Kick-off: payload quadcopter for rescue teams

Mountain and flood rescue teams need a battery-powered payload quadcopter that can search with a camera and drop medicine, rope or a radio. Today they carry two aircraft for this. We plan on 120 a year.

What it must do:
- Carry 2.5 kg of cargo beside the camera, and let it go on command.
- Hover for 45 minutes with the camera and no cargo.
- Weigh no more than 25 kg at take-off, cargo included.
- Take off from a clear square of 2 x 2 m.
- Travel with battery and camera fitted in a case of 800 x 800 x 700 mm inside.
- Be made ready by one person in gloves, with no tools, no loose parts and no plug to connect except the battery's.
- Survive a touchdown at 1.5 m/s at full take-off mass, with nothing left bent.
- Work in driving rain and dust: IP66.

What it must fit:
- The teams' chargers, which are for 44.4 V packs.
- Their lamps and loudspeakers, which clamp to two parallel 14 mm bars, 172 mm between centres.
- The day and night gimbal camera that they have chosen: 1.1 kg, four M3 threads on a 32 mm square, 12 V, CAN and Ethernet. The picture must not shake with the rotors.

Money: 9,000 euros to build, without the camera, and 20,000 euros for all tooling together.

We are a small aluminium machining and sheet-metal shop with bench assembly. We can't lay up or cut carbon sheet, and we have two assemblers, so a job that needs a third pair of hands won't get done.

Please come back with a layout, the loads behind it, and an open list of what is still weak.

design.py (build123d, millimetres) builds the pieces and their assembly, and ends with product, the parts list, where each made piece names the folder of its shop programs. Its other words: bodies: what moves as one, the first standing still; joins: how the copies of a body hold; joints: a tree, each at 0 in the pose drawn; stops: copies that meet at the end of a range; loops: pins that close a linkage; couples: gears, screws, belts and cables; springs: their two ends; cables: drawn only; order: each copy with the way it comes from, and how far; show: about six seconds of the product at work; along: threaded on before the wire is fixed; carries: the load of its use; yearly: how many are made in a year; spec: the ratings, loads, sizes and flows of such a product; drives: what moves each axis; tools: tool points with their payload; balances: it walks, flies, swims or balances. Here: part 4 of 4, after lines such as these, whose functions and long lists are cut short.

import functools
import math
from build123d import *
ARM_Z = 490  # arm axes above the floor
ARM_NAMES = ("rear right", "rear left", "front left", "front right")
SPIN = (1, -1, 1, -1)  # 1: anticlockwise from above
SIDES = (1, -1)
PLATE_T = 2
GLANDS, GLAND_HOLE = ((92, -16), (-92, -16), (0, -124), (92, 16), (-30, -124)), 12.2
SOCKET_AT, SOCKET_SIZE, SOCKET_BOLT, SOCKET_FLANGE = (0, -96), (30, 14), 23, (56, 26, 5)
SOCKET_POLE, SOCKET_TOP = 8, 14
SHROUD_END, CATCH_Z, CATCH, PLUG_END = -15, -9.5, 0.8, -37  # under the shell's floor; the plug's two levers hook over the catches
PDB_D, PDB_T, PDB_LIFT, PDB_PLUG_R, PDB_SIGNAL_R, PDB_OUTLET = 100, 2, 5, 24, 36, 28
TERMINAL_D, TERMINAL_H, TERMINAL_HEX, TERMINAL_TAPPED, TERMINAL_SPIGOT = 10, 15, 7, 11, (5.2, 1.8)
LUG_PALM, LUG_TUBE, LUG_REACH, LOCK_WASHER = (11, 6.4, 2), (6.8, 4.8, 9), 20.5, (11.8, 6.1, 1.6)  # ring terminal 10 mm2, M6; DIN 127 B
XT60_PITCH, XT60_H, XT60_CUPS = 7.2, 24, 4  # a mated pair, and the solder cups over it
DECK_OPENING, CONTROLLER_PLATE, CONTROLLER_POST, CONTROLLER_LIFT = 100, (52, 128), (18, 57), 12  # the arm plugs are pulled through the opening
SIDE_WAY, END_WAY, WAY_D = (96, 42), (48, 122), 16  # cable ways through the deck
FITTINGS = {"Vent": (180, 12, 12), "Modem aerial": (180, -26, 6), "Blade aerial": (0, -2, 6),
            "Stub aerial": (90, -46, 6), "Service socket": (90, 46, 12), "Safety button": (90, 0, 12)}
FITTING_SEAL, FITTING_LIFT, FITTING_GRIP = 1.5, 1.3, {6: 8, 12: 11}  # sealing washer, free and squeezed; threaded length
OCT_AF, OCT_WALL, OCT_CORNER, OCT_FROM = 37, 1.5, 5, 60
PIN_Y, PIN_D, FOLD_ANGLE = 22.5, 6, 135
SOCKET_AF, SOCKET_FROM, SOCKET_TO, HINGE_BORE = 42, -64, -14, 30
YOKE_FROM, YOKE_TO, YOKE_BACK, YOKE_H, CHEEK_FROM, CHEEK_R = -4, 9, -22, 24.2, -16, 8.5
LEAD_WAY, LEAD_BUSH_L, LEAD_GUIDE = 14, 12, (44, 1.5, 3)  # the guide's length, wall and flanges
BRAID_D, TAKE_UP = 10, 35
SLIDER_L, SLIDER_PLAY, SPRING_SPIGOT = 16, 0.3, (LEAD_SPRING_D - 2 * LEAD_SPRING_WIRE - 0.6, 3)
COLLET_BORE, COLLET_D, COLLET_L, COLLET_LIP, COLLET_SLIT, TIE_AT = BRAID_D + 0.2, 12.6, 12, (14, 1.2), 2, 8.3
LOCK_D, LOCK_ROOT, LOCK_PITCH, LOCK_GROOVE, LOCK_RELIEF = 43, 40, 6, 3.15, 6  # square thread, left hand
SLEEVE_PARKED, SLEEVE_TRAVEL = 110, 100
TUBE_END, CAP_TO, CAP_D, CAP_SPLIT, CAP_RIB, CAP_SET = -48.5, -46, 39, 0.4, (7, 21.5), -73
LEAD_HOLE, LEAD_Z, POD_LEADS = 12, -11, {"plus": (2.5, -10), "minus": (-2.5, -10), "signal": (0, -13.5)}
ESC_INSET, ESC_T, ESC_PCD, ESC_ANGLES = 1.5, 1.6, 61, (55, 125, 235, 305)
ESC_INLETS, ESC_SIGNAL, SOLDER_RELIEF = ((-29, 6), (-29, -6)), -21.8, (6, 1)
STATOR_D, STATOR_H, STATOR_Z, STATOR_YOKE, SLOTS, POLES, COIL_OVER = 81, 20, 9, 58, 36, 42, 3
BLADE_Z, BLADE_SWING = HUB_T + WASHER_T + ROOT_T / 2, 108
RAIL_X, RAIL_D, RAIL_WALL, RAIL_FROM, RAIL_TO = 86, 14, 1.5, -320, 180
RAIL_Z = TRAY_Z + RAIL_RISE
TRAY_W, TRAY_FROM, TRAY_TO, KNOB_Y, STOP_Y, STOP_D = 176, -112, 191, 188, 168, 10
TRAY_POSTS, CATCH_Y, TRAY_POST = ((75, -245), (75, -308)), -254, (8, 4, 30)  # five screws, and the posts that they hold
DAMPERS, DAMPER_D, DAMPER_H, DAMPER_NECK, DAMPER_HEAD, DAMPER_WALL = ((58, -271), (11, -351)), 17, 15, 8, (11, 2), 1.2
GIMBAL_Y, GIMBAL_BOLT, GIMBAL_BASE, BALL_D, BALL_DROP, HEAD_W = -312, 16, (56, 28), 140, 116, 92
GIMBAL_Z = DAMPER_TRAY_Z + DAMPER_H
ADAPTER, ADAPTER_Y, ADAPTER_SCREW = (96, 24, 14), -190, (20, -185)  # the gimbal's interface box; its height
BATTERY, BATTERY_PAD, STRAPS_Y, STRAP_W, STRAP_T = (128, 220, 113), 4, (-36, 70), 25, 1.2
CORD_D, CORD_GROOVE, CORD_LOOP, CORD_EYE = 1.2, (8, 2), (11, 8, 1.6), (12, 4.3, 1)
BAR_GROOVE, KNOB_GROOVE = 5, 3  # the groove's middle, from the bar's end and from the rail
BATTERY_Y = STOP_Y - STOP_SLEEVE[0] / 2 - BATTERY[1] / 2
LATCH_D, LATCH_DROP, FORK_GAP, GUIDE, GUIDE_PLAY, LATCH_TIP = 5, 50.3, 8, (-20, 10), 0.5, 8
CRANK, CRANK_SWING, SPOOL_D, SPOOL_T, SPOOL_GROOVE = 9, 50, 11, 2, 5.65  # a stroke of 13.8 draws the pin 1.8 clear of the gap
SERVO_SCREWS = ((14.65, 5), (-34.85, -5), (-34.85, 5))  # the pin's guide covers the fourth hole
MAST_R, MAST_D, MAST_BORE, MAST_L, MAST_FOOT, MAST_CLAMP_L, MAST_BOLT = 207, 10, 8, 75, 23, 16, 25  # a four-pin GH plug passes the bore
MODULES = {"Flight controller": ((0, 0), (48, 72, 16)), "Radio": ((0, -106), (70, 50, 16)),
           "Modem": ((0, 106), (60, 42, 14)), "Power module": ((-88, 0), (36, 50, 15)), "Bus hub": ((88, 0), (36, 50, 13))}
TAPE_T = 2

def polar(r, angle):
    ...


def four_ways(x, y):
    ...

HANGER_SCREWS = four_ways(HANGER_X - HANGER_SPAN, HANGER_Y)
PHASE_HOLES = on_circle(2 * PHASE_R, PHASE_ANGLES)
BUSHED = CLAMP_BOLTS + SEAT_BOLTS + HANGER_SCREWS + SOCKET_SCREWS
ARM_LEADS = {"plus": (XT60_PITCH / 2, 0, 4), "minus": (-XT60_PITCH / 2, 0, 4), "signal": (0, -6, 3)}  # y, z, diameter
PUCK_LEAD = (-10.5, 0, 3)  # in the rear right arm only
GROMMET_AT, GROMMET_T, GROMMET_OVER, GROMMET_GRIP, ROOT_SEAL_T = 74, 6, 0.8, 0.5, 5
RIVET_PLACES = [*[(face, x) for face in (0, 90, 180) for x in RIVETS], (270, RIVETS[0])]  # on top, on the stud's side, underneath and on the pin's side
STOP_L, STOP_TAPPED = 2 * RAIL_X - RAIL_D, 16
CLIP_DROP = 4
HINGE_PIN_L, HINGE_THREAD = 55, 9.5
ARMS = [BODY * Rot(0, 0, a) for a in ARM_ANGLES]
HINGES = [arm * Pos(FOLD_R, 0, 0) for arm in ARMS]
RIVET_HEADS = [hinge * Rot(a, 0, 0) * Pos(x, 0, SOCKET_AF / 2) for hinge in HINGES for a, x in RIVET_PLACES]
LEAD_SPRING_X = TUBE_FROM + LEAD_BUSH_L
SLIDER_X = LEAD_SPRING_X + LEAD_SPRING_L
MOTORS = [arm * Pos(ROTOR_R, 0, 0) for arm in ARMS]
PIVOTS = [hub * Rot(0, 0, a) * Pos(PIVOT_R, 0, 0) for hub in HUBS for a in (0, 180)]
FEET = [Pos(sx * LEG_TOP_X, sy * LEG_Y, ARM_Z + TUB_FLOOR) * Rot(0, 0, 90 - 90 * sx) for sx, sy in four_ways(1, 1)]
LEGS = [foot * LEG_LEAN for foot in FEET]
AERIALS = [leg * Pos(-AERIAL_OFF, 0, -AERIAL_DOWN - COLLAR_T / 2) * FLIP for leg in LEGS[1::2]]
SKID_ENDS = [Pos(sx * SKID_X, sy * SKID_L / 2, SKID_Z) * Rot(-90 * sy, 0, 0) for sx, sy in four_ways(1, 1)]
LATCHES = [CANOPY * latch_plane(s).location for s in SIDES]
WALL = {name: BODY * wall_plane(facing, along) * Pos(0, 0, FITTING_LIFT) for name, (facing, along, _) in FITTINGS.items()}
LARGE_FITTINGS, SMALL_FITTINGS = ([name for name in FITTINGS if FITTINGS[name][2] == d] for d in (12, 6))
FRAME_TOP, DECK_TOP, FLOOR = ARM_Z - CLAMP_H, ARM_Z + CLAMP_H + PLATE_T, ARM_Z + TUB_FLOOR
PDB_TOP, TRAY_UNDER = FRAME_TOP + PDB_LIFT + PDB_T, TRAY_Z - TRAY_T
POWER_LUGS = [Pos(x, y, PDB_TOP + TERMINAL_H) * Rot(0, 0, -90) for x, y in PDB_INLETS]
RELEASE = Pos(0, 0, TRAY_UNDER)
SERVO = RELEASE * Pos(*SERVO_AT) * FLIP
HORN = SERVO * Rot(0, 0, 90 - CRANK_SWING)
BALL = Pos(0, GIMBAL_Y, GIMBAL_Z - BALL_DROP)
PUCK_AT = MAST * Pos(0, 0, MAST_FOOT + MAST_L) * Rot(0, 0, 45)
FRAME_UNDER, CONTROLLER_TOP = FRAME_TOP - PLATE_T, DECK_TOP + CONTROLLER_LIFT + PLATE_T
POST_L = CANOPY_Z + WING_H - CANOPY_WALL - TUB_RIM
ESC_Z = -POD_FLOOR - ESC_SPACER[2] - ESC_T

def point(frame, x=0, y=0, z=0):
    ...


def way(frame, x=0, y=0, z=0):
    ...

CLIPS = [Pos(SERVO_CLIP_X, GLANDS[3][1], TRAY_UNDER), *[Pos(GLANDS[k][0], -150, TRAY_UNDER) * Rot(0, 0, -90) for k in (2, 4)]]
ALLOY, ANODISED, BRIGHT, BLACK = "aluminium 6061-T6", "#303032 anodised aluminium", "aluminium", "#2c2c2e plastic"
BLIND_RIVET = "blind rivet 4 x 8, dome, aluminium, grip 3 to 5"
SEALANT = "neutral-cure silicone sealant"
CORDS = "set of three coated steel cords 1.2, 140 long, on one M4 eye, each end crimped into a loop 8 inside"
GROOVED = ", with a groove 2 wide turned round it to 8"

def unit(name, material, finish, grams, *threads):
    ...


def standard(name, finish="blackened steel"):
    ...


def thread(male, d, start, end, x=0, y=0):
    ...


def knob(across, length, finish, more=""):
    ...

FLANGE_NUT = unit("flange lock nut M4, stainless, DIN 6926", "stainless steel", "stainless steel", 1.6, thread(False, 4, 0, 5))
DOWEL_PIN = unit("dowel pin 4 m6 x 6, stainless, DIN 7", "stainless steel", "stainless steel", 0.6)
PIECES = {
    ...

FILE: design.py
    "Blade aerial": unit("4G blade aerial, bulkhead M6 x 0.75", "ABS", "dark grey plastic", 9, thread(True, 6, 0, -FITTING_GRIP[6])),
    "Stub aerial": unit("4G stub aerial, bulkhead M6 x 0.75", "ABS", BLACK, 5, thread(True, 6, 0, -FITTING_GRIP[6])),
    "Radio aerial": unit("2.4 GHz aerial, bulkhead M6 x 0.75", "ABS", BLACK, 12, thread(True, 6, 0, -13)),
    "Fitting seal": unit("flat sealing washer 12 x 16 x 1.5, EPDM", "rubber EPDM", "black rubber", 0.2),
    "Aerial seal": unit("flat sealing washer 6 x 10 x 1.5, EPDM", "rubber EPDM", "black rubber", 0.1),
    "Damper": unit("hollow gimbal damping ball 17 x 15, silicone 40 Shore A, for 8 holes in 2.5 plates, 2.6 N/mm, 300 g", "silicone", "black rubber", 1.6),
    "Tray post": unit("aluminium round spacer M4 x 30, threaded, outside 8", "aluminium", BRIGHT, 3.2, thread(False, 4, 0, TRAY_POST[2])),
    "Hinge pin": unit("shoulder screw 6 x 55, M5, stainless", "stainless steel", "stainless steel", 16, thread(True, 5, 0, -HINGE_THREAD)),
    "Strap stud": unit("shoulder screw 6 x 4, M5, stainless", "stainless steel", "stainless steel", 4.5, thread(True, 5, 0, -HINGE_THREAD)),
    "Pin nut": unit("flange lock nut M5, stainless, DIN 6926", "stainless steel", "stainless steel", 2.4, thread(False, 5, 0, 6.2)),
    "Hinge bush": unit("flanged plain bush 6 x 8 x 8, flange 12, solid bronze", "phosphor bronze", "bronze", 1.9),
    "Thrust sleeve": unit("precision spacer sleeve 6 x 8 x 10, stainless", "stainless steel", "stainless steel", 1.7),
    "Disc spring": unit("disc spring DIN 2093 A, 12.5 x 6.2 x 0.7, 660 N, zinc flake", "spring steel 51CrV4", "zinc steel", 0.5),
    "Blade bush": unit("plain bush 6 x 8 x 8, bronze-backed, PTFE-lined", "phosphor bronze", "bronze", 1.4),
    "Wave washer": standard("DIN137 M6"),
    "Pivot pin": unit("hardened dowel pin 6 m6 x 20, stainless, ISO 8734", "hardened stainless steel, 52 HRC", "steel", 4.4),
    "Hinge dowel": DOWEL_PIN, "Pod dowel": DOWEL_PIN,
    "Blade washer": unit("plain thrust washer 6 x 15 x 1.5, plastic", "PA6", "dark grey plastic", 0.3),
    "Rivet": {**unit(BLIND_RIVET, "aluminium AlMg3.5", ANODISED, 0.33), "set": True}, "Rivet mandrel": unit(BLIND_RIVET, "mild steel", "zinc steel", 0.37),
    "Shaft washer": unit("large washer ISO 7093 M5 x 15", "stainless steel", "stainless steel", 1.5),
    "Damper washer": unit("large washer ISO 7093 M4 x 12", "stainless steel", "stainless steel", 0.8),
    "Board spacer": unit("nylon spacer M3 x 5, outside 6", "PA6", "white plastic", 0.1),
    "Canopy post": unit("aluminium round spacer M3 x 15, threaded, outside 6", "aluminium", BRIGHT, 0.9, thread(False, 3, 0, POST_L)),
    "Plate post": unit("aluminium round spacer M3 x 12, threaded, outside 6", "aluminium", BRIGHT, 0.7, thread(False, 3, 0, CONTROLLER_LIFT)),
    "Skid plug": unit("tube end plug for tube dia. 18 x 1", "HDPE", BLACK, 2), "Rail plug": unit("tube end plug for tube dia. 14 x 1.5", "HDPE", BLACK, 1),
    "Deck grommet": unit("rubber grommet for a 16 hole in 2 sheet, bore 12", "rubber EPDM", "black rubber", 0.8),
    "Lead seal": unit(SEALANT, "silicone", "black rubber", 0.5), "Phase seal": unit(SEALANT + ", a bead", "silicone", "black rubber", 0.05),
    "Root seal": unit(SEALANT + ", poured", "silicone", "black rubber", 5), "Mast seal": unit(SEALANT + ", poured round four leads", "silicone", "black rubber", 5),
    "Controller spacer": unit("nylon spacer M3 x 1, outside 6", "PA6", "white plastic", 0.03),
    "Cable clip": unit("self-adhesive cable clip 14 x 14, for cables to 4", "PA6", BLACK, 0.6),
    "Screw seal": standard("NYLON M3", "white plastic"), "Knob seal": standard("NYLON M4", BLACK),
    "Stop sleeve": unit("rubber sleeve 14 x 9.5, cut to length", "rubber EPDM", "black rubber", 13),
    "Lanyard eye": unit(CORDS, "stainless steel", "stainless steel", 1),
    "Lanyard loop": {**unit(CORDS, "stainless steel", "stainless steel", 0.5), "flexible": True},
    "Canopy knob": knob(12, 8, "blackened steel"), "Red knob": knob(18, 25, "red paint", GROOVED), "Black knob": knob(18, 25, "blackened steel", GROOVED),
    "Tether screw": unit("low domed socket screw M4 x 10, head 16 x 2.5", "stainless steel", "stainless steel", 3.5, thread(True, 4, 0, -10)),
    "Catch screw": knob(14, 10, "stainless steel"), "Catch nut": FLANGE_NUT,
    "Sleeve O-ring": standard("ORING 35x1.5", "black rubber"), "Floor O-ring": standard("ORING 7x3.5", "black rubber"), "Nose insert": standard("INSERT M4x6", "brass"),
    "Pin washer": standard("ISO7089 M6", "stainless steel"), "Cross washer": standard("ISO7089 M4"),
    **{name: standard(size) for size, names in {
        "ISO4762 M3x4": ["Crank pin"], "ISO4762 M3x10": ["Cover screw"], "ISO4762 M3x12": ["Cap screw"], "ISO4762 M3x16": ["Tee screw", "Mast screw"],
        "ISO4762 M4x10": ["Hub screw"], "ISO10642 M4x16": ["Bar screw"], "ISO7380 M4x6": ["Crest screw"], "ISO10511 M3": ["Tee nut", "Mast nut"],
        "ISO7380 M4x35": ["Cross bolt"], "ISO10511 M4": ["Cross nut"], "ISO4026 M3x4": ["Puck screw"],
    }.items() for name in names},
    **{name: standard(size, "stainless steel") for size, names in {
        "ISO4762 M3x10": ["Collar screw"], "ISO4762 M4x55": ["Seat bolt", "Clamp bolt"], "ISO4026 M3x5": ["Key screw"],
        "ISO7380 M3x6": ["Controller screw", "Plate screw"], "ISO7380 M3x8": ["Post screw", "Canopy screw", "Gimbal screw", "Seat screw"],
        "ISO7380 M3x12": ["Release bolt"], "ISO7380 M3x16": ["Board bolt"], "ISO7380 M4x8": ["Adapter screw", "Deck screw"],
        "ISO7380 M4x10": ["Damper screw"], "ISO7380 M4x20": ["Pinch screw", "Socket bolt"], "ISO7380 M4x25": ["Stop screw"], "ISO7380 M6x12": ["Terminal screw"],
        "ISO7380 M4x12": ["Rail screw"], "ISO7380 M4x14": ["Frame screw"], "ISO7380 M4x30": ["Leg bolt"], "ISO7380 M5x10": ["Shaft screw"],
        "ISO10642 M4x10": ["Motor screw"], "TAPPING 2.9x9.5": ["Nose screw"], "TAPPING 3.5x9.5": ["Servo screw", "Guide screw"],
        "ISO10511 M3": ["Board nut", "Release nut"], "ISO10511 M4": ["Leg nut", "Socket nut"],
        "ISO4035 M12x1.5": ["Gland nut"], "ISO4035 M6x0.75": ["Aerial nut"],
    }.items() for name in names},
}


def of(name, k, count=1):
    """The names of the k-th set of count copies."""
    return [f"{name}-{k * count + i + 1}" for i in range(count)]


def every(name, count):
    return of(name, 0, count)


def put(names, direction=(0, 0, 1), travel=40):
    return {"put": names, "from": list(direction), "travel": travel}


def group(name, *steps):
    return {"group": name, "steps": list(steps)}


ABOVE, BELOW = (0, 0, 1), (0, 0, -1)
LOCK_TURNS = 360 * SLEEVE_TRAVEL / LOCK_PITCH
FOOT_NAMES, ARM_FEET = ("Leg socket-1", *every("Mirrored leg socket", 2), "Leg socket-2"), (0, 2, 3, 1)  # leg by leg; the leg under each arm
bodies, joints, joins, stops, drives, couples, springs, order, cables = {"frame": []}, [], [], [], [], [], [], [], []


def cable(d, finish, *through):
    cables.append({"d": d, "finish": finish, "through": [list(stop) for stop in through]})


def foot_on(leg):
    """A leg socket comes in over the rail and goes up along its leg's line."""
    return {"put": [FOOT_NAMES[leg]], "path": [way(LEGS[leg], z=-90), way(FEET[leg], x=150)]}


def run(body, frame, *points):
    """Points (x, y, z, dx, dy, dz) of a cable, in a frame of that body."""
    return [(body, point(frame, *p[:3]), way(frame, *p[3:])) for p in points]


# Between the slider and the pod the three leads lie in loose turns, 110 mm longer than the straight way, which the slider opens and closes
BUNDLE = {"plus": (2, 1), "minus": (-2, 1), "signal": (0, -1.9)}
SPIRAL_R, SPIRAL_PITCH, SPIRAL_FROM, SPIRAL_TURNS, SPIRAL_STARTS = 11, 44, 158, 3, {"plus": 30, "minus": 150, "signal": 270}


def spiral(start):
    return [(SPIRAL_FROM + SPIRAL_PITCH * a / 360, *polar(SPIRAL_R, start + a), SPIRAL_PITCH / math.tau, *polar(SPIRAL_R, start + a + 90))
            for a in range(0, 360 * SPIRAL_TURNS + 1, 90)]


def across_fold(side, hinge, y=0, z=0):
    """The straight run from the guide's collet to the slider's."""
    stations = {"frame": (SOCKET_TO - LEAD_GUIDE[0] - COLLET_L, SOCKET_TO + 6), f"{side} arm": (YOKE_TO, LEAD_SPRING_X),
                f"{side} slider": (SLIDER_X, SLIDER_X + SLIDER_L + COLLET_L)}
    return [stop for body, places in stations.items() for stop in run(body, hinge, *[(x, y, z, 1, 0, 0) for x in places])]


# Supply rails:
#   44.4 V, 50 A in hover, 190 A peak: battery with its fuse, main plug (the isolator), 8 AWG pair with ring lugs, M6 terminals, power board.
#   44.4 V, 47 A peak each: power board, 60 A fuse, XT60, 12 AWG pair through each arm, speed controller, three phase leads, stator.
#     Each speed controller measures its current on a shunt and cuts every pulse at 49 A, and its thermistor holds the bridge under 110 C.
#   44.4 V, 3 A: power board's fused outlet, power module.
#   12 V, 5 A: power module to the radio and, by the hub, the nose gland and its interface box, to the gimbal (its motors, encoders and slip ring are inside it).
#   6 V, 3 A: power module, by the hub and a gland on the right, to the release servo.
#   5 V, 3 A: power module to the flight controller, and on to the hub, modem and satellite puck.
# Throttle: flight controller, hub, power board, one two-core lead through each arm, which brings speed, current and temperature back.
#   The rotors have no brake or encoder.
# Charge: the battery's gauge reports current, charge and temperature by CAN, through the main plug's signal pins to the hub.
# Video: Ethernet from the gimbal through the second nose gland to the radio, and on to the modem.
# Starting: after each power-up, and again whenever the motors are disarmed, the flight controller keeps them locked until the safety button
#   has been held for a second.
# Stopping: the radio's motor stop disarms the flight controller, and each speed controller shuts down without its signal.
# Screws in tapped metal go in with thread locker; those that pass through the lower shell are bedded in sealant.
for k, side in enumerate(ARM_NAMES):
    arm, rotor, sleeve, slider, hinge, motor = f"{side} arm", f"{side} rotor", f"{side} sleeve", f"{side} slider", HINGES[k], MOTORS[k]
    one = lambda name: f"{name}-{k + 1}"
    out, back, across, behind = way(hinge, x=1), way(hinge, x=-1), way(hinge, y=1), way(hinge, y=-1)
    tube, bung, seal = (f"Inner tube-{k}", f"Root grommet-{k}", f"Root seal-{k}") if k else ("Mast tube-1", "Mast grommet-1", "Mast seal-1")
    rivets = range(k * len(RIVET_PLACES), (k + 1) * len(RIVET_PLACES))
    blades = of("Left blade" if SPIN[k] > 0 else "Right blade", k // 2, 2)
    bushes, washers, pins = of("Blade bush", k, 2), of("Blade washer", k, 4), of("Pivot pin", k, 2)
    outers, inners = of("Bearing outer ring", k, 2), of("Bearing inner ring", k, 2)

    bodies[arm] = [*map(one, ("Outer hinge", "Outer tube", "Lead bush", "Hinge dowel", "Stop ring", "Pod", "Pod dowel", "Lead seal", "Pod cap", "Crest screw",
                              "Heat pad", "Speed controller", "Pod gasket", "Pod cover", "Pod vent", "Motor base", "Preload spring", "Stator", "Winding",
                              "Bearing circlip", "Bearing O-ring", "Lead spring")),
                   *of("Hinge bush", k, 2), *outers, *of("Phase seal", k, 3),
                   *[c for name in ("Cap screw", "Controller screw", "Controller spacer", "Cover screw", "Motor screw") for c in of(name, k, 4)]]
    bodies[sleeve] = [one("Lock sleeve"), one("Sleeve O-ring")]
    bodies[slider] = [one("Lead slider"), one("Slider tie")]
    bodies[rotor] = [*map(one, ("Magnet ring", "Bell", "Shaft", "Shaft washer", "Shaft screw", "Bearing spacer", "Hub", "Hub bar")), *inners,
                     *of("Hub screw", k, 4), *pins, *washers, *of("Wave washer", k, 2), *of("Bar screw", k, 2)]
    # The sleeve locks the fold open, and the friction at its pin keeps it folded.
    # The sleeve slides along the outer tube for 74 mm, and only then screws onto the inner hinge's tongue
    # A wave washer, drawn flat, presses each blade between its two thrust washers
    joints += [{"name": f"{side} fold", "type": "hinge", "on": "frame", "moves": arm, "at": point(hinge, y=PIN_Y), "axis": ABOVE,
                "range": [0, FOLD_ANGLE], "holds_by": [of("Hinge bush", k, 2)[0], one("Inner hinge")],
                "after": {f"{side} blade 1": 90, f"{side} blade 2": -90}},
               {"name": f"{side} lock", "type": "screw", "on": arm, "moves": sleeve, "at": point(hinge, SLEEVE_PARKED), "axis": out,
                "pitch": -LOCK_PITCH, "range": [0, LOCK_TURNS], "holds_by": [one("Sleeve O-ring"), one("Outer tube")]},
               {"name": rotor, "type": "hinge", "on": arm, "moves": rotor, "at": point(motor, z=STATOR_Z), "axis": (0, 0, SPIN[k])},
               {"name": f"{side} take-up", "type": "slide", "on": arm, "moves": slider, "at": point(hinge, SLIDER_X + SLIDER_L / 2), "axis": back}]
    couples.append({"follows": f"{side} take-up", "drive": f"{side} fold", "ratio": TAKE_UP / FOLD_ANGLE, "cable": True})
    springs.append({"copy": one("Lead spring"), "from": [arm, point(hinge, LEAD_SPRING_X)], "to": [slider, point(hinge, SLIDER_X)]})
    stops += [{"joint": f"{side} fold", "at": 0, "between": [one("Outer hinge"), one("Inner hinge")]},
              {"joint": f"{side} fold", "at": FOLD_ANGLE, "between": [one("Pod"), *of("Strap stud", (k + 1) % 4)]}]
    stops += [{"joint": f"{side} lock", "at": 0, "between": [one("Lock sleeve"), one("Stop ring")]},
              {"joint": f"{side} lock", "at": LOCK_TURNS, "between": [one("Lock sleeve"), one("Outer hinge")]}]
    for i in range(2):
        name = f"{side} blade {i + 1}"
        bodies[name] = [blades[i], bushes[i]]
        joints.append({"name": name, "type": "hinge", "on": rotor, "moves": name, "at": point(PIVOTS[2 * k + i], z=BLADE_Z), "axis": ABOVE,
                       "range": [-BLADE_SWING, BLADE_SWING], "holds_by": [washers[2 * i + 1], blades[i]]})
        stops += [{"joint": name, "at": s * BLADE_SWING, "between": [blades[i], one("Hub")]} for s in SIDES]
        joins += [[bushes[i], blades[i], "glue"], [pins[i], one("Hub"), "press"],
                  [inners[i], one("Shaft"), "press"], [of("Hinge bush", k, 2)[i], one("Outer hinge"), "press"]]
    # 100 KV gives 0.095 N m an ampere: 28 A lasting, 47 A peak; 4440 rpm at 44.4 V
    drives.append({"joint": rotor, "by": [one("Stator"), one("Magnet ring")], "rated": 2.7, "peak": 4.5, "speed": 26600, "brake": False})
    joins += [[one(a), one(b), how] for a, b, how in (
        ("Outer hinge", "Outer tube", "glue"), ("Stop ring", "Outer tube", "press"), ("Pod cap", "Outer tube", "clamp"),
        ("Lead seal", "Pod", "glue"), ("Stator", "Motor base", "glue"), ("Magnet ring", "Bell", "glue"), ("Shaft", "Bell", "press"),
        ("Hinge dowel", "Outer hinge", "press"), ("Pod dowel", "Pod", "press"), ("Pod vent", "Pod cover", "glue"),
        ("Bearing circlip", "Motor base", "snap"), ("Lead guide", "Inner hinge", "glue"), ("Guide tie", "Lead guide", "tie"), ("Slider tie", "Lead slider", "tie"))]
    joins.append([outers[0], one("Motor base"), "press"])
    joins += [[one("Inner hinge"), tube, "glue"], [bung, tube, "press"], [seal, tube, "glue"], *[[c, one("Pod"), "glue"] for c in of("Phase seal", k, 3)]]
    joins.append([one("Boot"), tube, "press"])  # stretched on, like the stop ring and the skids' foam
    joins.append([one("Arm plug"), "Power board-1", "solder"])  # only its socket is soldered, and the arm's plug pulls out of it

    mast = [put(["Mast clamp-1"]), put(["Mast strap-1"], BELOW), put(every("Mast screw", 2)), put(every("Mast nut", 2), BELOW),
            put(["Mast-1"]), put(["Satellite puck-1"]), put(["Puck screw-1"], way(PUCK_AT, x=1))]  # its lead is drawn in while the arm's root is open
    # The rotor is bonded, trued and balanced by itself; its shaft is in the upper bearing before the magnets reach the stator.
    # The pod's leads go into the outer tube first, with slider and spring on them, and the pod follows along the tube, its dowel in the open slot.
    # They are drawn on through the hinge to a mark that squeezes the spring, and tied to the guide before the inner tube covers it.
    order += [group(f"{side} bell", put([one("Bell")]), put([one("Shaft")]), put([one("Magnet ring")], BELOW)),
              group(f"{side} motor", put([one("Motor base")]), put([one("Bearing spacer")], BELOW), put([outers[0], inners[0]], BELOW),
                    put([one("Bearing circlip")], BELOW, 10), put([one("Bearing O-ring")], travel=10),
                    put([one("Preload spring")]), put([outers[1], inners[1]]), put([one("Stator"), one("Winding")]), put([f"@{side} bell"], travel=45),
                    put([one("Shaft washer")], BELOW), put([one("Shaft screw")], BELOW)),
              group(f"{side} cover", put([one("Pod cover")]), put([one("Pod vent")]), put([one("Pod gasket")])),
              group(f"{side} pod", put([one("Pod")]), put([one("Pod dowel")], BELOW), put([f"@{side} motor"]), put(of("Motor screw", k, 4), BELOW),
                    {"put": of("Phase seal", k, 3), "in_place": "poured"}, put([one("Heat pad")], BELOW), put(of("Controller spacer", k, 4), BELOW),
                    put([one("Speed controller")], BELOW), put(of("Controller screw", k, 4), BELOW),
                    {"put": [one("Lead seal")], "in_place": "poured"}, put([f"@{side} cover"], BELOW), put(of("Cover screw", k, 4), BELOW)),
              group(f"{side} sleeve", put([one("Lock sleeve")]), put([one("Sleeve O-ring")], out, 10)),
              group(f"{side} tube", put([one("Outer tube")]), put([one("Lead bush")], back)),
              group(slider, put([one("Lead slider")]), {"put": [one("Slider tie")], "in_place": "tied"}),
              group(f"{side} outer arm", put([one("Outer hinge")]), put(of("Hinge bush", k, 2)[:1]), put(of("Hinge bush", k, 2)[1:], BELOW),
                    put([f"@{side} tube"], out), put([one("Hinge dowel")], across), put([f"@{side} sleeve"], out, 225), put([one("Stop ring")], out, 180),
                    put([one("Lead spring")], out, 310), put([f"@{slider}"], out, 235),
                    put([f"@{side} pod"], out, 55), put([one("Pod cap")]), put(of("Cap screw", k, 4)), put([one("Crest screw")])),
              group(arm, put([one("Inner hinge")]), put([one("Strap stud")], behind),
                    put([f"@{side} outer arm"], across, 60), put(of("Pin washer", 2 * k)), put([one("Hinge pin")], travel=70),
                    *[put([c], BELOW) for c in (one("Thrust sleeve"), *of("Disc spring", k, 4), *of("Pin washer", 2 * k + 1), one("Pin nut"))],
                    put([one("Lead guide")], back, 55), {"put": [one("Guide tie")], "in_place": "tied"}, put([tube], back, 60),
                    *[put(of("Rivet", i) + of("Rivet mandrel", i), way(RIVET_HEADS[i], z=1)) for i in rivets],
                    put([one("Boot")], back, 110), *([] if k else mast), put([bung], back, 25), {"put": [seal], "in_place": "poured"}),
              *[group(f"{side} blade {i + 1}", put([blades[i]]), put([bushes[i]])) for i in range(2)],
              group(f"{side} propeller", put([one("Hub")]), put(pins), put(washers[::2]), put([f"@{side} blade 1"]), put([f"@{side} blade 2"]),
                    put(washers[1::2]), put(of("Wave washer", k, 2)), put([one("Hub bar")]), put(of("Bar screw", k, 2)))]

    board = PDB_TOP - ARM_Z
    cable(BRAID_D, "black", *across_fold(side, hinge))
    for lead, (y, z, d) in ARM_LEADS.items():
        colour, (near, low), bend = {"plus": "red rubber", "minus": "black rubber", "signal": "white rubber"}[lead], POD_LEADS[lead], 3 * d
        x, top = (PDB_PLUG_R, board + XT60_H + XT60_CUPS) if y else (PDB_SIGNAL_R, board + 8)
        loop = [(x, y, top, 0, 0, 1), (x + bend, y, top + bend, 1, 0, 0), *([(x + 2 * bend, y, bend, 0, 0, -1)] if y else [])]
        end = (*ESC_INLETS[y < 0], ESC_Z, 0.6, 0, 1) if y else (ESC_SIGNAL, 0, ESC_Z - 4, 1, 0, 0.5)
        cable(d, colour, *run("frame", ARMS[k], *loop, *[(r, y, z, 1, 0, 0) for r in (OCT_FROM, GROMMET_AT + GROMMET_T, MAST_R)]),
              *across_fold(side, hinge, *BUNDLE[lead]), *run(arm, hinge, *spiral(SPIRAL_STARTS[lead])),
              *run(arm, motor, (TUBE_END - 1, near, low, 1, 0, 0), (TUBE_END + 7, near, low, 1, 0, 0), end))
    for x, y in PHASE_HOLES:
        cable(3, "black rubber", *run(arm, motor, (x, y, ESC_Z + ESC_T, 0, 0, 1), (x, y, STATOR_Z - COIL_OVER + 0.3, 0, 0, 1)))

bodies.update({"gimbal yoke": ["Gimbal yoke-1"], "gimbal head": ["Gimbal head-1"], "crank": ["Servo output-1", "Crank pin-1"], "release pin": ["Release pin-1"]})
joints += [{"name": "pan", "type": "hinge", "on": "frame", "moves": "gimbal yoke", "at": point(BALL, z=BALL_DROP - GIMBAL_BASE[1]), "axis": ABOVE, "range": [-150, 150]},
           {"name": "tilt", "type": "hinge", "on": "gimbal yoke", "moves": "gimbal head", "at": point(BALL), "axis": [1, 0, 0], "range": [-25, 90]},
           {"name": "release", "type": "hinge", "on": "frame", "moves": "crank", "at": point(SERVO, z=10), "axis": BELOW, "range": [0, 2 * CRANK_SWING]},
           {"name": "release pin", "type": "slide", "on": "frame", "moves": "release pin", "at": point(RELEASE, GUIDE[0] + 8, 0, -LATCH_DROP), "axis": [-1, 0, 0]}]
drives += [{"joint": "pan", "by": ["Gimbal base-1", "Gimbal yoke-1"], "rated": 0.3, "peak": 0.6, "speed": 90, "brake": False},
           {"joint": "tilt", "by": ["Gimbal yoke-1", "Gimbal head-1"], "rated": 0.3, "peak": 0.6, "speed": 90, "brake": False},
           {"joint": "release", "by": ["Servo case-1", "Servo output-1"], "rated": 0.65, "peak": 2, "speed": 375, "brake": False}]
# The avionics, the canopy's seal and the cable clips stick by their own tape
joins += [[f"{name}-1", "Controller plate-1" if name == "Flight controller" else "Deck-1", "glue"] for name in MODULES]
joins += [["Canopy seal-1", "Lower shell-1", "glue"], ["Cable clip-1", "Tray-1", "glue"], *[[f"Cable clip-{k}", "Mount plate-1", "glue"] for k in (2, 3)]]
joins += [[c, "Nose block-1", "press"] for c in every("Nose insert", 2)]  # knurled, and melted in
joins.append(["Main plug-1", "Main socket-1", "snap"])
joins += [[c, "Power board-1", "solder"] for c in every("Power terminal", 2)]  # reflowed with the board
joins += [[c, plate, "snap"] for c in every("Damper", 4) for plate in ("Damper tray-1", "Gimbal plate-1")]
joins += [[c, "Battery-1", "tie"] for c in every("Strap", 2)]  # closed by hook and loop, drawn as a ring
joins += [[f"Lanyard loop-{k + 1}", c, "tie"] for k, c in enumerate(("Red knob-1", "Black knob-1", "Stop bar-1"))]
joins += [["Battery pad-1", "Tray-1", "glue"], ["Mast-1", "Mast clamp-1", "glue"],
          *[[f"Stop sleeve-{k}", f"Stop bar-{k}", "press"] for k in (1, 2)], *[[c, "Deck-1", "snap"] for c in every("Deck grommet", 8)]]
for k in range(4):
    skid, rail = f"Skid-{k // 2 + 1}", f"Rail-{k // 2 + 1}"
    joins.append([f"Leg-{k + 1}", FOOT_NAMES[k], "glue"])
    joins += [[f"Tee-{k + 1}", skid, "clamp"], [f"Tee-{k + 1}", f"Leg-{k + 1}", "clamp"], [f"Skid foam-{k + 1}", skid, "press"],
              [f"Skid plug-{k + 1}", skid, "press"], [f"Hanger-{k + 1}", rail, "clamp"], [f"Rail plug-{k + 1}", rail, "press"]]
joins += [[f"Rail clamp-{k + 1}", f"Rail-{k % 2 + 1}", "clamp"] for k in range(6)] + [[f"Aerial collar-{k + 1}", f"Leg-{2 * k + 2}", "clamp"] for k in range(2)]

for k in range(2):  # landing gear, right and left
    legs, front = (2 * k, 2 * k + 1), LEGS[2 * k + 1]
    up, down, inward, outward = way(front, z=1), way(front, z=-1), way(front, x=-1), way(front, x=1)
    order += [group(f"aerial {k + 1}", put(of("Aerial collar", k)), put(of("Radio aerial", k), down), put(of("Aerial nut", k + 3), up)),
              group(f"gear {k + 1}", put(of("Skid", k)), *[put(of("Tee", i), way(SKID_ENDS[i], z=1), 210) for i in legs],
                    *[put(of(name, i), way(SKID_ENDS[i], z=1), 175) for name in ("Skid plug", "Skid foam") for i in legs],
                    put(of("Leg", k, 2), up), put(of("Cross washer", k, 4)[1::2], inward), put(of("Cross bolt", k, 2), inward),
                    put(of("Cross washer", k, 4)[::2], outward), put(of("Cross nut", k, 2), outward),
                    put(of("Tee screw", k, 4), inward), put(of("Tee nut", k, 4), outward),
                    put([f"@aerial {k + 1}"], up, 280), put(of("Collar screw", k), outward)),
              # the rail lines its two hangers up before they are screwed to the frame
              group(f"rail {k + 1}", put(of("Rail", k)), *[put(of("Hanger", i), (0, s, 0), 230) for i, s in zip(legs, SIDES)],
                    *[put(of("Rail clamp", 2 * i + k), (0, s, 0), 180) for i, s in enumerate((1, -1, -1))],
                    *[put(of("Rail plug", i), (0, s, 0), 15) for i, s in zip(legs, SIDES)])]
for names, seal in ((LARGE_FITTINGS, "Fitting seal"), (SMALL_FITTINGS, "Aerial seal")):
    order += [group(f"sealed {name}", put([f"{name}-1"]), put(of(seal, k), way(WALL[name], z=-1), 15)) for k, name in enumerate(names)]
order += [group("nose", put(["Nose block-1"]), *[put(of("Nose insert", i), way(LATCHES[i], z=1), 10) for i in range(2)]),
          group("release", put(["Release frame-1"]), put(["Release pin-1"], (-1, 0, 0)),
                group("servo", put(["Servo case-1", "Servo output-1"]), put(["Crank pin-1"], BELOW)), put(["@servo"], (0, 1, 0)), put(every("Servo screw", len(SERVO_SCREWS)), BELOW)),
          group("dampers", put(["Damper tray-1"]), put(["Tray post-5"]), put(["Damper screw-9"], BELOW), put(every("Damper", 4)), put(["Gimbal plate-1"])),
          group("gimbal", put(["Gimbal base-1", "Gimbal yoke-1", "Gimbal head-1"]), put(["@dampers"]), put(every("Gimbal screw", 4))),
          group("mount", put(["Mount plate-1"]), put(["Cable clip-2", "Cable clip-3"], BELOW), put(["Gimbal adapter-1"], BELOW), put(every("Adapter screw", 2)),
                put(every("Tray post", 4), BELOW), put(every("Damper washer", 4)), put(every("Damper screw", 4))),
          group("tray", put(["Tray-1"]), put(["@release"], BELOW), put(every("Release bolt", 4)), put(every("Release nut", 4), BELOW, 10), put(["Battery pad-1"]),
                put(["Tether screw-1"]), put(["Lanyard eye-1"], BELOW), put(["Catch nut-1"], BELOW), put(["Cable clip-1"], BELOW)),
          group("deck", put(["Deck-1"]), put(every("Deck grommet", 8), travel=10), put(every("Plate post", 4)), put(every("Plate screw", 4), BELOW)),
          *[group(f"stop bar {k + 1}", put(of("Stop bar", k)), put(of("Stop sleeve", k), (1, 0, 0), 155)) for k in range(2)],
          group("power board", put(["Power board-1"]), put(every("Power terminal", 2)), put(every("Arm plug", 4))),
          group("socket", put(["Main socket-1"]), put(["Socket gasket-1"])),
          group("frame plate", put(["Frame plate-1"]), put(every("Root seat", 4) + every("Root saddle", 4)), put(every("Seat screw", 16), BELOW),
                put(every("Board bolt", 3), BELOW), put(every("Board spacer", 3)), put(["@power board"]), put(every("Board nut", 3))),

          put(["Lower shell-1"]), put(every("Floor O-ring", len(BUSHED)), travel=70), put(every("Floor bush", len(BUSHED)), travel=70), put(["@frame plate"], travel=70),
          put(["@rail 1"], BELOW), put(["@rail 2"], BELOW), put(every("Frame screw", len(HANGER_SCREWS)), travel=60),

          put(every("Gland", len(GLANDS)), BELOW), put(every("Gland nut", len(GLANDS)), travel=60),
          *[put([f"@sealed {name}"], way(WALL[name], z=1)) for name in WALL],
          *[put([c], way(WALL[name], z=-1), 12) for name, c in zip(WALL, ("Gland nut-6", *every("Aerial nut", 3), "Gland nut-7", "Gland nut-8"))],
          put(["@socket"], BELOW), put(every("Socket bolt", 2), BELOW), put(every("Socket nut", 2), travel=60),
          *[put(every(name, 2)) for name in ("Power lug", "Terminal washer", "Terminal screw")],  # the lugs come crimped on the socket's leads
          *[step for k, side in enumerate(ARM_NAMES) for step in (put([f"@{side} arm"], way(ARMS[k], x=1), 110), put(of("Root clamp", k, 2)), put(of("Key screw", k)),
                                                                  foot_on(ARM_FEET[k]), put(of("Seat bolt", k, 2) + of("Clamp bolt", k, 2), travel=70))],
          put(["@deck"]), put(every("Deck screw", 16)),
          put(["@stop bar 2"], BELOW), *[put(of("Stop screw", i), (s, 0, 0)) for i, s in enumerate(SIDES)],
          *[step for k in range(2) for step in (put([f"@gear {k + 1}"], way(LEGS[2 * k], z=-1), 50),
                                                put(of("Leg bolt", k, 2), way(LEGS[2 * k], y=-1), 32), put(of("Leg nut", k, 2), way(LEGS[2 * k], y=1), 10))],
          put(["@tray"], BELOW), put(every("Rail screw", 6) + every("Pinch screw", 6), BELOW),
          {"put": ["Battery guide-1"], "path": [[0, 0, 25], [0, 100, 0]]}, put(every("Guide screw", 2), BELOW),
          put(["@mount"], BELOW), put(every("Rail screw", 10)[6:] + every("Pinch screw", 10)[6:], BELOW),
          put(["@gimbal"], BELOW), put(of("Damper screw", 1, 4), BELOW, 15), put(["Catch screw-1"]),
          put(["Controller plate-1"]), put(of("Plate screw", 1, 4)), put([f"{name}-1" for name in MODULES]),
          put(["Canopy seal-1"]), put(every("Canopy post", 2)), put(every("Post screw", 2), BELOW), put(["@nose"]), put(every("Nose screw", 2), BELOW),
          put(["Canopy-1"], travel=50), put(every("Screw seal", 2)), put(every("Canopy screw", 2)),
          *[put(of(name, i), way(LATCHES[i], z=1)) for i in range(2) for name in ("Knob seal", "Canopy knob")],
          *[step for k, side in enumerate(ARM_NAMES) for step in (put([f"@{side} propeller"]), put(of("Hub screw", k, 4)))],
          put(["Battery-1"], (0, 1, 0), 260), {"put": every("Strap", 2), "in_place": "tied"}, put(["@stop bar 1"], (0, 1, 0)),
          put(["Red knob-1"], (1, 0, 0)), put(["Black knob-1"], (-1, 0, 0)), {"put": every("Lanyard loop", 3), "in_place": "tied"}, {"put": ["Main plug-1"], "path": [[0, 0, -30], [0, -130, 0]]}]

PORT_Z, CONTROLLER_PORT = (z + TAPE_T + 7 for z in (DECK_TOP, CONTROLLER_TOP))
ORIGIN = Pos()
# The battery's leads, 150 to 190 mm long, hang in a U beside the plug. As the plug comes its 19 mm down the U sinks, and no bend gets tighter than 19.5
LEADS_OUT, LEADS_Z, LEADS_BEND = 52, FLOOR + PLUG_END - 12, 25
for s, d, colour in ((-1, 6, "red rubber"), (0, 3, "white rubber"), (1, 6, "black rubber")):
    start, end, y, low = LEADS_OUT - 5 * s, s * SOCKET_POLE, SOCKET_AT[1], LEADS_Z - LEADS_BEND
    cable(d, colour, *run("frame", ORIGIN, (start, BATTERY_Y - BATTERY[1] / 2, LEADS_Z, 0, -1, 0), (start, y + LEADS_BEND, LEADS_Z, 0, -1, 0), (start, y, low, 0, 0, -1),
                          ((start + end) / 2, y, low - (start - end) / 2, -1, 0, 0), (end, y, low, 0, 0, 1), (end, y, FLOOR + PLUG_END, 0, 0, 1)))
for s, lug, colour in zip((-1, 1), POWER_LUGS, ("red rubber", "black rubber")):  # socket to power board
    rise = PDB_TOP + TERMINAL_H + LUG_TUBE[0] / 2 - FLOOR - SOCKET_TOP
    cable(6, colour, *run("frame", Pos(s * SOCKET_POLE, SOCKET_AT[1], FLOOR + SOCKET_TOP), (0, 0, 0, 0, 0, 1), (s, rise, rise, 0.1 * s, 1, 0)),
          *run("frame", lug, (LUG_REACH, 0, LUG_TUBE[0] / 2, -1, 0, 0)))
for d, points in (
    (4, [(-PDB_OUTLET, 0, PDB_TOP + 16, 0, 0, 1), (-40, -3, DECK_TOP, -0.8, -0.1, 1), (-70, -8, PORT_Z, -1, 0, 0)]),  # power board to power module
    (4, [(-70, 14, PORT_Z, 1, 0, 0), (-24, 22, CONTROLLER_PORT, 1, 0, 0)]),  # power module to flight controller
    (4, [(-88, -25, PORT_Z, 0, -1, 0), (-35, -100, PORT_Z, 1, 0, 0)]),  # power module to radio
    (4, [(-88, 25, PORT_Z, 0, 1, 0), (0, 72, PORT_Z - 3, 1, 0, 0), (88, 25, PORT_Z, 0, -1, 0)]),  # power module to hub
    (4, [(24, 22, CONTROLLER_PORT, 1, 0, 0), (70, 14, PORT_Z, 1, 0, 0)]),  # flight controller to hub
    (3, [(10, -36, CONTROLLER_PORT, 0, -1, 0), (10, -55, CONTROLLER_PORT, 0, -1, 0), (10, -81, PORT_Z, 0, -1, 0)]),  # flight controller to radio
    (3, [(10, 36, CONTROLLER_PORT, 0, 1, 0), (10, 58, CONTROLLER_PORT, 0, 1, 0), (10, 85, PORT_Z, 0, 1, 0)]),  # flight controller to modem
    (4, [(70, -8, PORT_Z, -1, 0, 0), (40, -3, DECK_TOP, -0.8, 0.1, -1), (PDB_OUTLET, 0, PDB_TOP + 8, 0, 0, -1)]),  # hub to the power board's signal plug
    (3, [(0, SOCKET_AT[1], FLOOR + SOCKET_TOP, 0, 0, 1), (0, -58, ARM_Z + 13, 0, 1, 0.2), (10, -38, DECK_TOP + 1, 1, 0.6, 0.8), (34, -27, PORT_Z - 1, 1, 0.3, 0),
         (70, -17, PORT_Z, 1, 0, 0)]),  # battery's gauge to hub
    (4, [(-20, -81, PORT_Z, 0, 1, 0), (-36, -52, PORT_Z + 4, 0, 1, 0), (-36, 54, PORT_Z + 4, 0, 1, 0), (-20, 85, PORT_Z + 2, 0, 1, 0)]),  # Ethernet, radio to modem
):
    cable(d, "white rubber", *run("frame", ORIGIN, *points))


def by_way(place, dx=0, dy=0):
    """Down through a way in the deck."""
    return run("frame", ORIGIN, (place[0] + dx, place[1] + dy, DECK_TOP - PLATE_T / 2, 0, 0, -1))


def by_gland(k):
    return run("frame", ORIGIN, (*GLANDS[k], FLOOR + FITTING_GRIP[12], 0, 0, -1), (*GLANDS[k], FLOOR - 22, 0, 0, -1))


def by_clip(k):
    along = -1 if k == 0 else 1
    return run("frame", CLIPS[k], *[(along * x, 0, -CLIP_DROP, along, 0, 0) for x in (-12, 6)])


def to_adapter(x, end):
    """At the rear (1) or front (-1) face of the gimbal's interface box."""
    return run("frame", ORIGIN, (x, ADAPTER_Y + end * ADAPTER[1] / 2, TRAY_UNDER - ADAPTER[2] / 2, 0, -1, 0))


def to_fitting(name):
    return run("frame", WALL[name], (0, 0, -FITTING_GRIP[FITTINGS[name][2]], 0, 0, 1))


SIDE_WAYS, END_WAYS = four_ways(*SIDE_WAY), four_ways(*END_WAY)
for k, (s, name) in enumerate(zip(SIDES, ("Blade aerial", "Modem aerial"))):  # coaxial leads of the modem and the radio
    cable(2, "black rubber", *run("frame", ORIGIN, (s * 30, 94, PORT_Z, s, 0, 0), (s * 86, 55, PORT_Z + 3, s, -1.3, 0)), *by_way(SIDE_WAYS[2 * k]), *to_fitting(name))
    cable(3, "black rubber", *run("frame", ORIGIN, (s * 35, -90, PORT_Z, s, 0, 0), (s * 88, -56, PORT_Z + 3, s, 1.3, 0)), *by_way(SIDE_WAYS[2 * k + 1]),
          *by_gland(k), *run("frame", AERIALS[k], (0, 0, -70, 0, 0, 1), (0, 0, -13, 0, 0, 1)))
cable(2, "black rubber", *run("frame", ORIGIN, (30, 112, PORT_Z, 1, 0, 0)), *by_way(END_WAYS[0]), *to_fitting("Stub aerial"))
cable(3, "white rubber", *run("frame", ORIGIN, (-10, 36, CONTROLLER_PORT, 0, 1, 0), (-48, 100, PORT_Z + 3, 0, 1, 0)), *by_way(END_WAYS[2]), *to_fitting("Service socket"))
cable(2, "white rubber", *run("frame", ORIGIN, (0, 36, CONTROLLER_PORT, 0, 1, 0), (0, 45, CONTROLLER_PORT - 9, 0, 0, -1), (0, 45, ARM_Z + 15, 0, 0, -1),
                              (0, 60, ARM_Z, 0, 1, 0)), *to_fitting("Safety button"))  # through the controller plate's window and the deck's opening
cable(PUCK_LEAD[2], "black rubber", *run("frame", ORIGIN, (70, 3, PORT_Z, -1, 0, 0), (43, 6, DECK_TOP, -0.7, 0.2, -1), (38, 19, ARM_Z + 5, 0.25, 1, -0.7)),
      *run("frame", ARMS[0], *[(x, *PUCK_LEAD[:2], 1, 0, 0) for x in (OCT_FROM - 1, MAST_R - 34)],
           *[(MAST_R, 0, z, 0, 0, 1) for z in (OCT_AF / 2 - OCT_WALL, MAST_FOOT + MAST_L)]))  # hub to satellite puck, inside the arm and the mast
cable(3, "black rubber", *run("frame", ORIGIN, (98, 25, PORT_Z + 1, 0, 1, 0)), *by_way(SIDE_WAYS[0], 2, 3), *by_gland(3),
      *run("frame", ORIGIN, (TRAY_W / 2 + 18, GLANDS[3][1], RAIL_Z - 1, 0, 0, -1)), *by_clip(0),
      *run("frame", ORIGIN, (20, 34, TRAY_UNDER - 10, -1, 0.2, 0), (-24, 36, TRAY_UNDER - 12, -1, 0, 0)),
      *run("frame", SERVO, (-10, -10, -16, 0, 1, 0)))  # hub to release servo
cable(4, "black rubber", *run("frame", ORIGIN, (80, -25, PORT_Z, 0, -1, 0), (52, -98, PORT_Z + 5, -0.2, -1, 0)), *by_way(END_WAYS[1]),
      *run("frame", ORIGIN, (24, -124, ARM_Z + 3, -1, 0, 0)), *by_gland(2), *run("frame", ORIGIN, (*GLANDS[2], RAIL_Z, 0, 0, -1)), *by_clip(1),
      *to_adapter(GLANDS[2][0], 1))  # hub to the gimbal's interface box
cable(4, "black rubber", *run("frame", ORIGIN, (-35, -118, PORT_Z + 5, -1, 0, 0)), *by_way(END_WAYS[3]), *by_gland(4), *run("frame", ORIGIN, (*GLANDS[4], RAIL_Z, 0, 0, -1)),
      *by_clip(2), *to_adapter(GLANDS[4][0], 1))  # Ethernet, radio to the interface box
for s in SIDES:  # on to the gimbal, in a bow that lets it float
    cable(4, "black rubber", *to_adapter(14 * s, -1), *run("frame", ORIGIN, *[(x * s, y, GIMBAL_Z - DAMPER_H / 2, 0, -1, 0) for x, y in ((30, -245), (14, GIMBAL_Y + 24))]))

# The cords of the rear stop bar and its knobs hang slack under the tray, so that a knob can be drawn right out of its rail
eye, hang, rim = CORD_EYE[0] / 2, TRAY_UNDER - CORD_EYE[2], CORD_LOOP[0] / 2
for s in SIDES:
    x = s * (RAIL_X + RAIL_D / 2 + KNOB_GROOVE)
    cable(CORD_D, "black", *run("frame", ORIGIN, (s * eye, KNOB_Y, hang, s, 0, 0), (s * 58, 180, hang - 44, s, 0, 0),
                                (x, STOP_Y, hang - 8, 0, 0, 1), (x, STOP_Y, RAIL_Z - rim, 0, 0, 1)))
x = STOP_L / 2 - BAR_GROOVE
cable(CORD_D, "black", *run("frame", ORIGIN, (0, KNOB_Y + eye, hang, 0, 1, 0), (36, 212, hang - 29, 1, 0, 0),
                            (x, 204, hang, 0, 0, 1), (x, STOP_Y + rim, RAIL_Z, 0, -1, 0)))

FOLDED = {f"{side} {joint}": angle for side in ARM_NAMES for joint, angle in (("blade 1", 90), ("blade 2", -90))}


def all_arms(joint, value):
    return {f"{side} {joint}": value for side in ARM_NAMES}


product = {
    "name": "Payload quadcopter", "yearly": 120, "balances": True,
    "pieces": PIECES, "bodies": bodies, "joins": joins, "joints": joints, "stops": stops, "drives": drives, "couples": couples, "springs": springs,
    "order": order, "cables": cables,
    "loops": [{"between": ["release pin", "crank"], "type": "slot", "at": point(HORN, CRANK, 0, 18), "axis": ABOVE, "along": [0, 1, 0]}],
    "tools": [{"on": "Release frame-1", "at": point(RELEASE, z=-LATCH_DROP), "payload_kg": 2.5}],
    "carries": [{"on": ["Release pin-1"], "newtons": 65}],
    "show": [{"move": FOLDED, "seconds": 0.6}, {"move": all_arms("fold", FOLD_ANGLE), "seconds": 1.2}, {"move": all_arms("fold", 0), "seconds": 1.2},
             {"move": {**dict.fromkeys(FOLDED, 0), **all_arms("lock", LOCK_TURNS)}, "seconds": 1},
             {"move": {**all_arms("rotor", 1440), "pan": 60, "tilt": 30}, "seconds": 1.5, "steady": True},
             {"move": {**all_arms("rotor", 2880), "pan": 0, "tilt": 85, "release": 2 * CRANK_SWING}, "seconds": 1.5, "steady": True}],
    "spec": {"grams": 18600, "volts": 44.4, "watts": 2200, "ip": 66, "run_hours": 0.75,
             "loads": [{"on": f"Bell-{k + 1}", "newtons": 125, "way": ABOVE} for k in range(4)]},
}
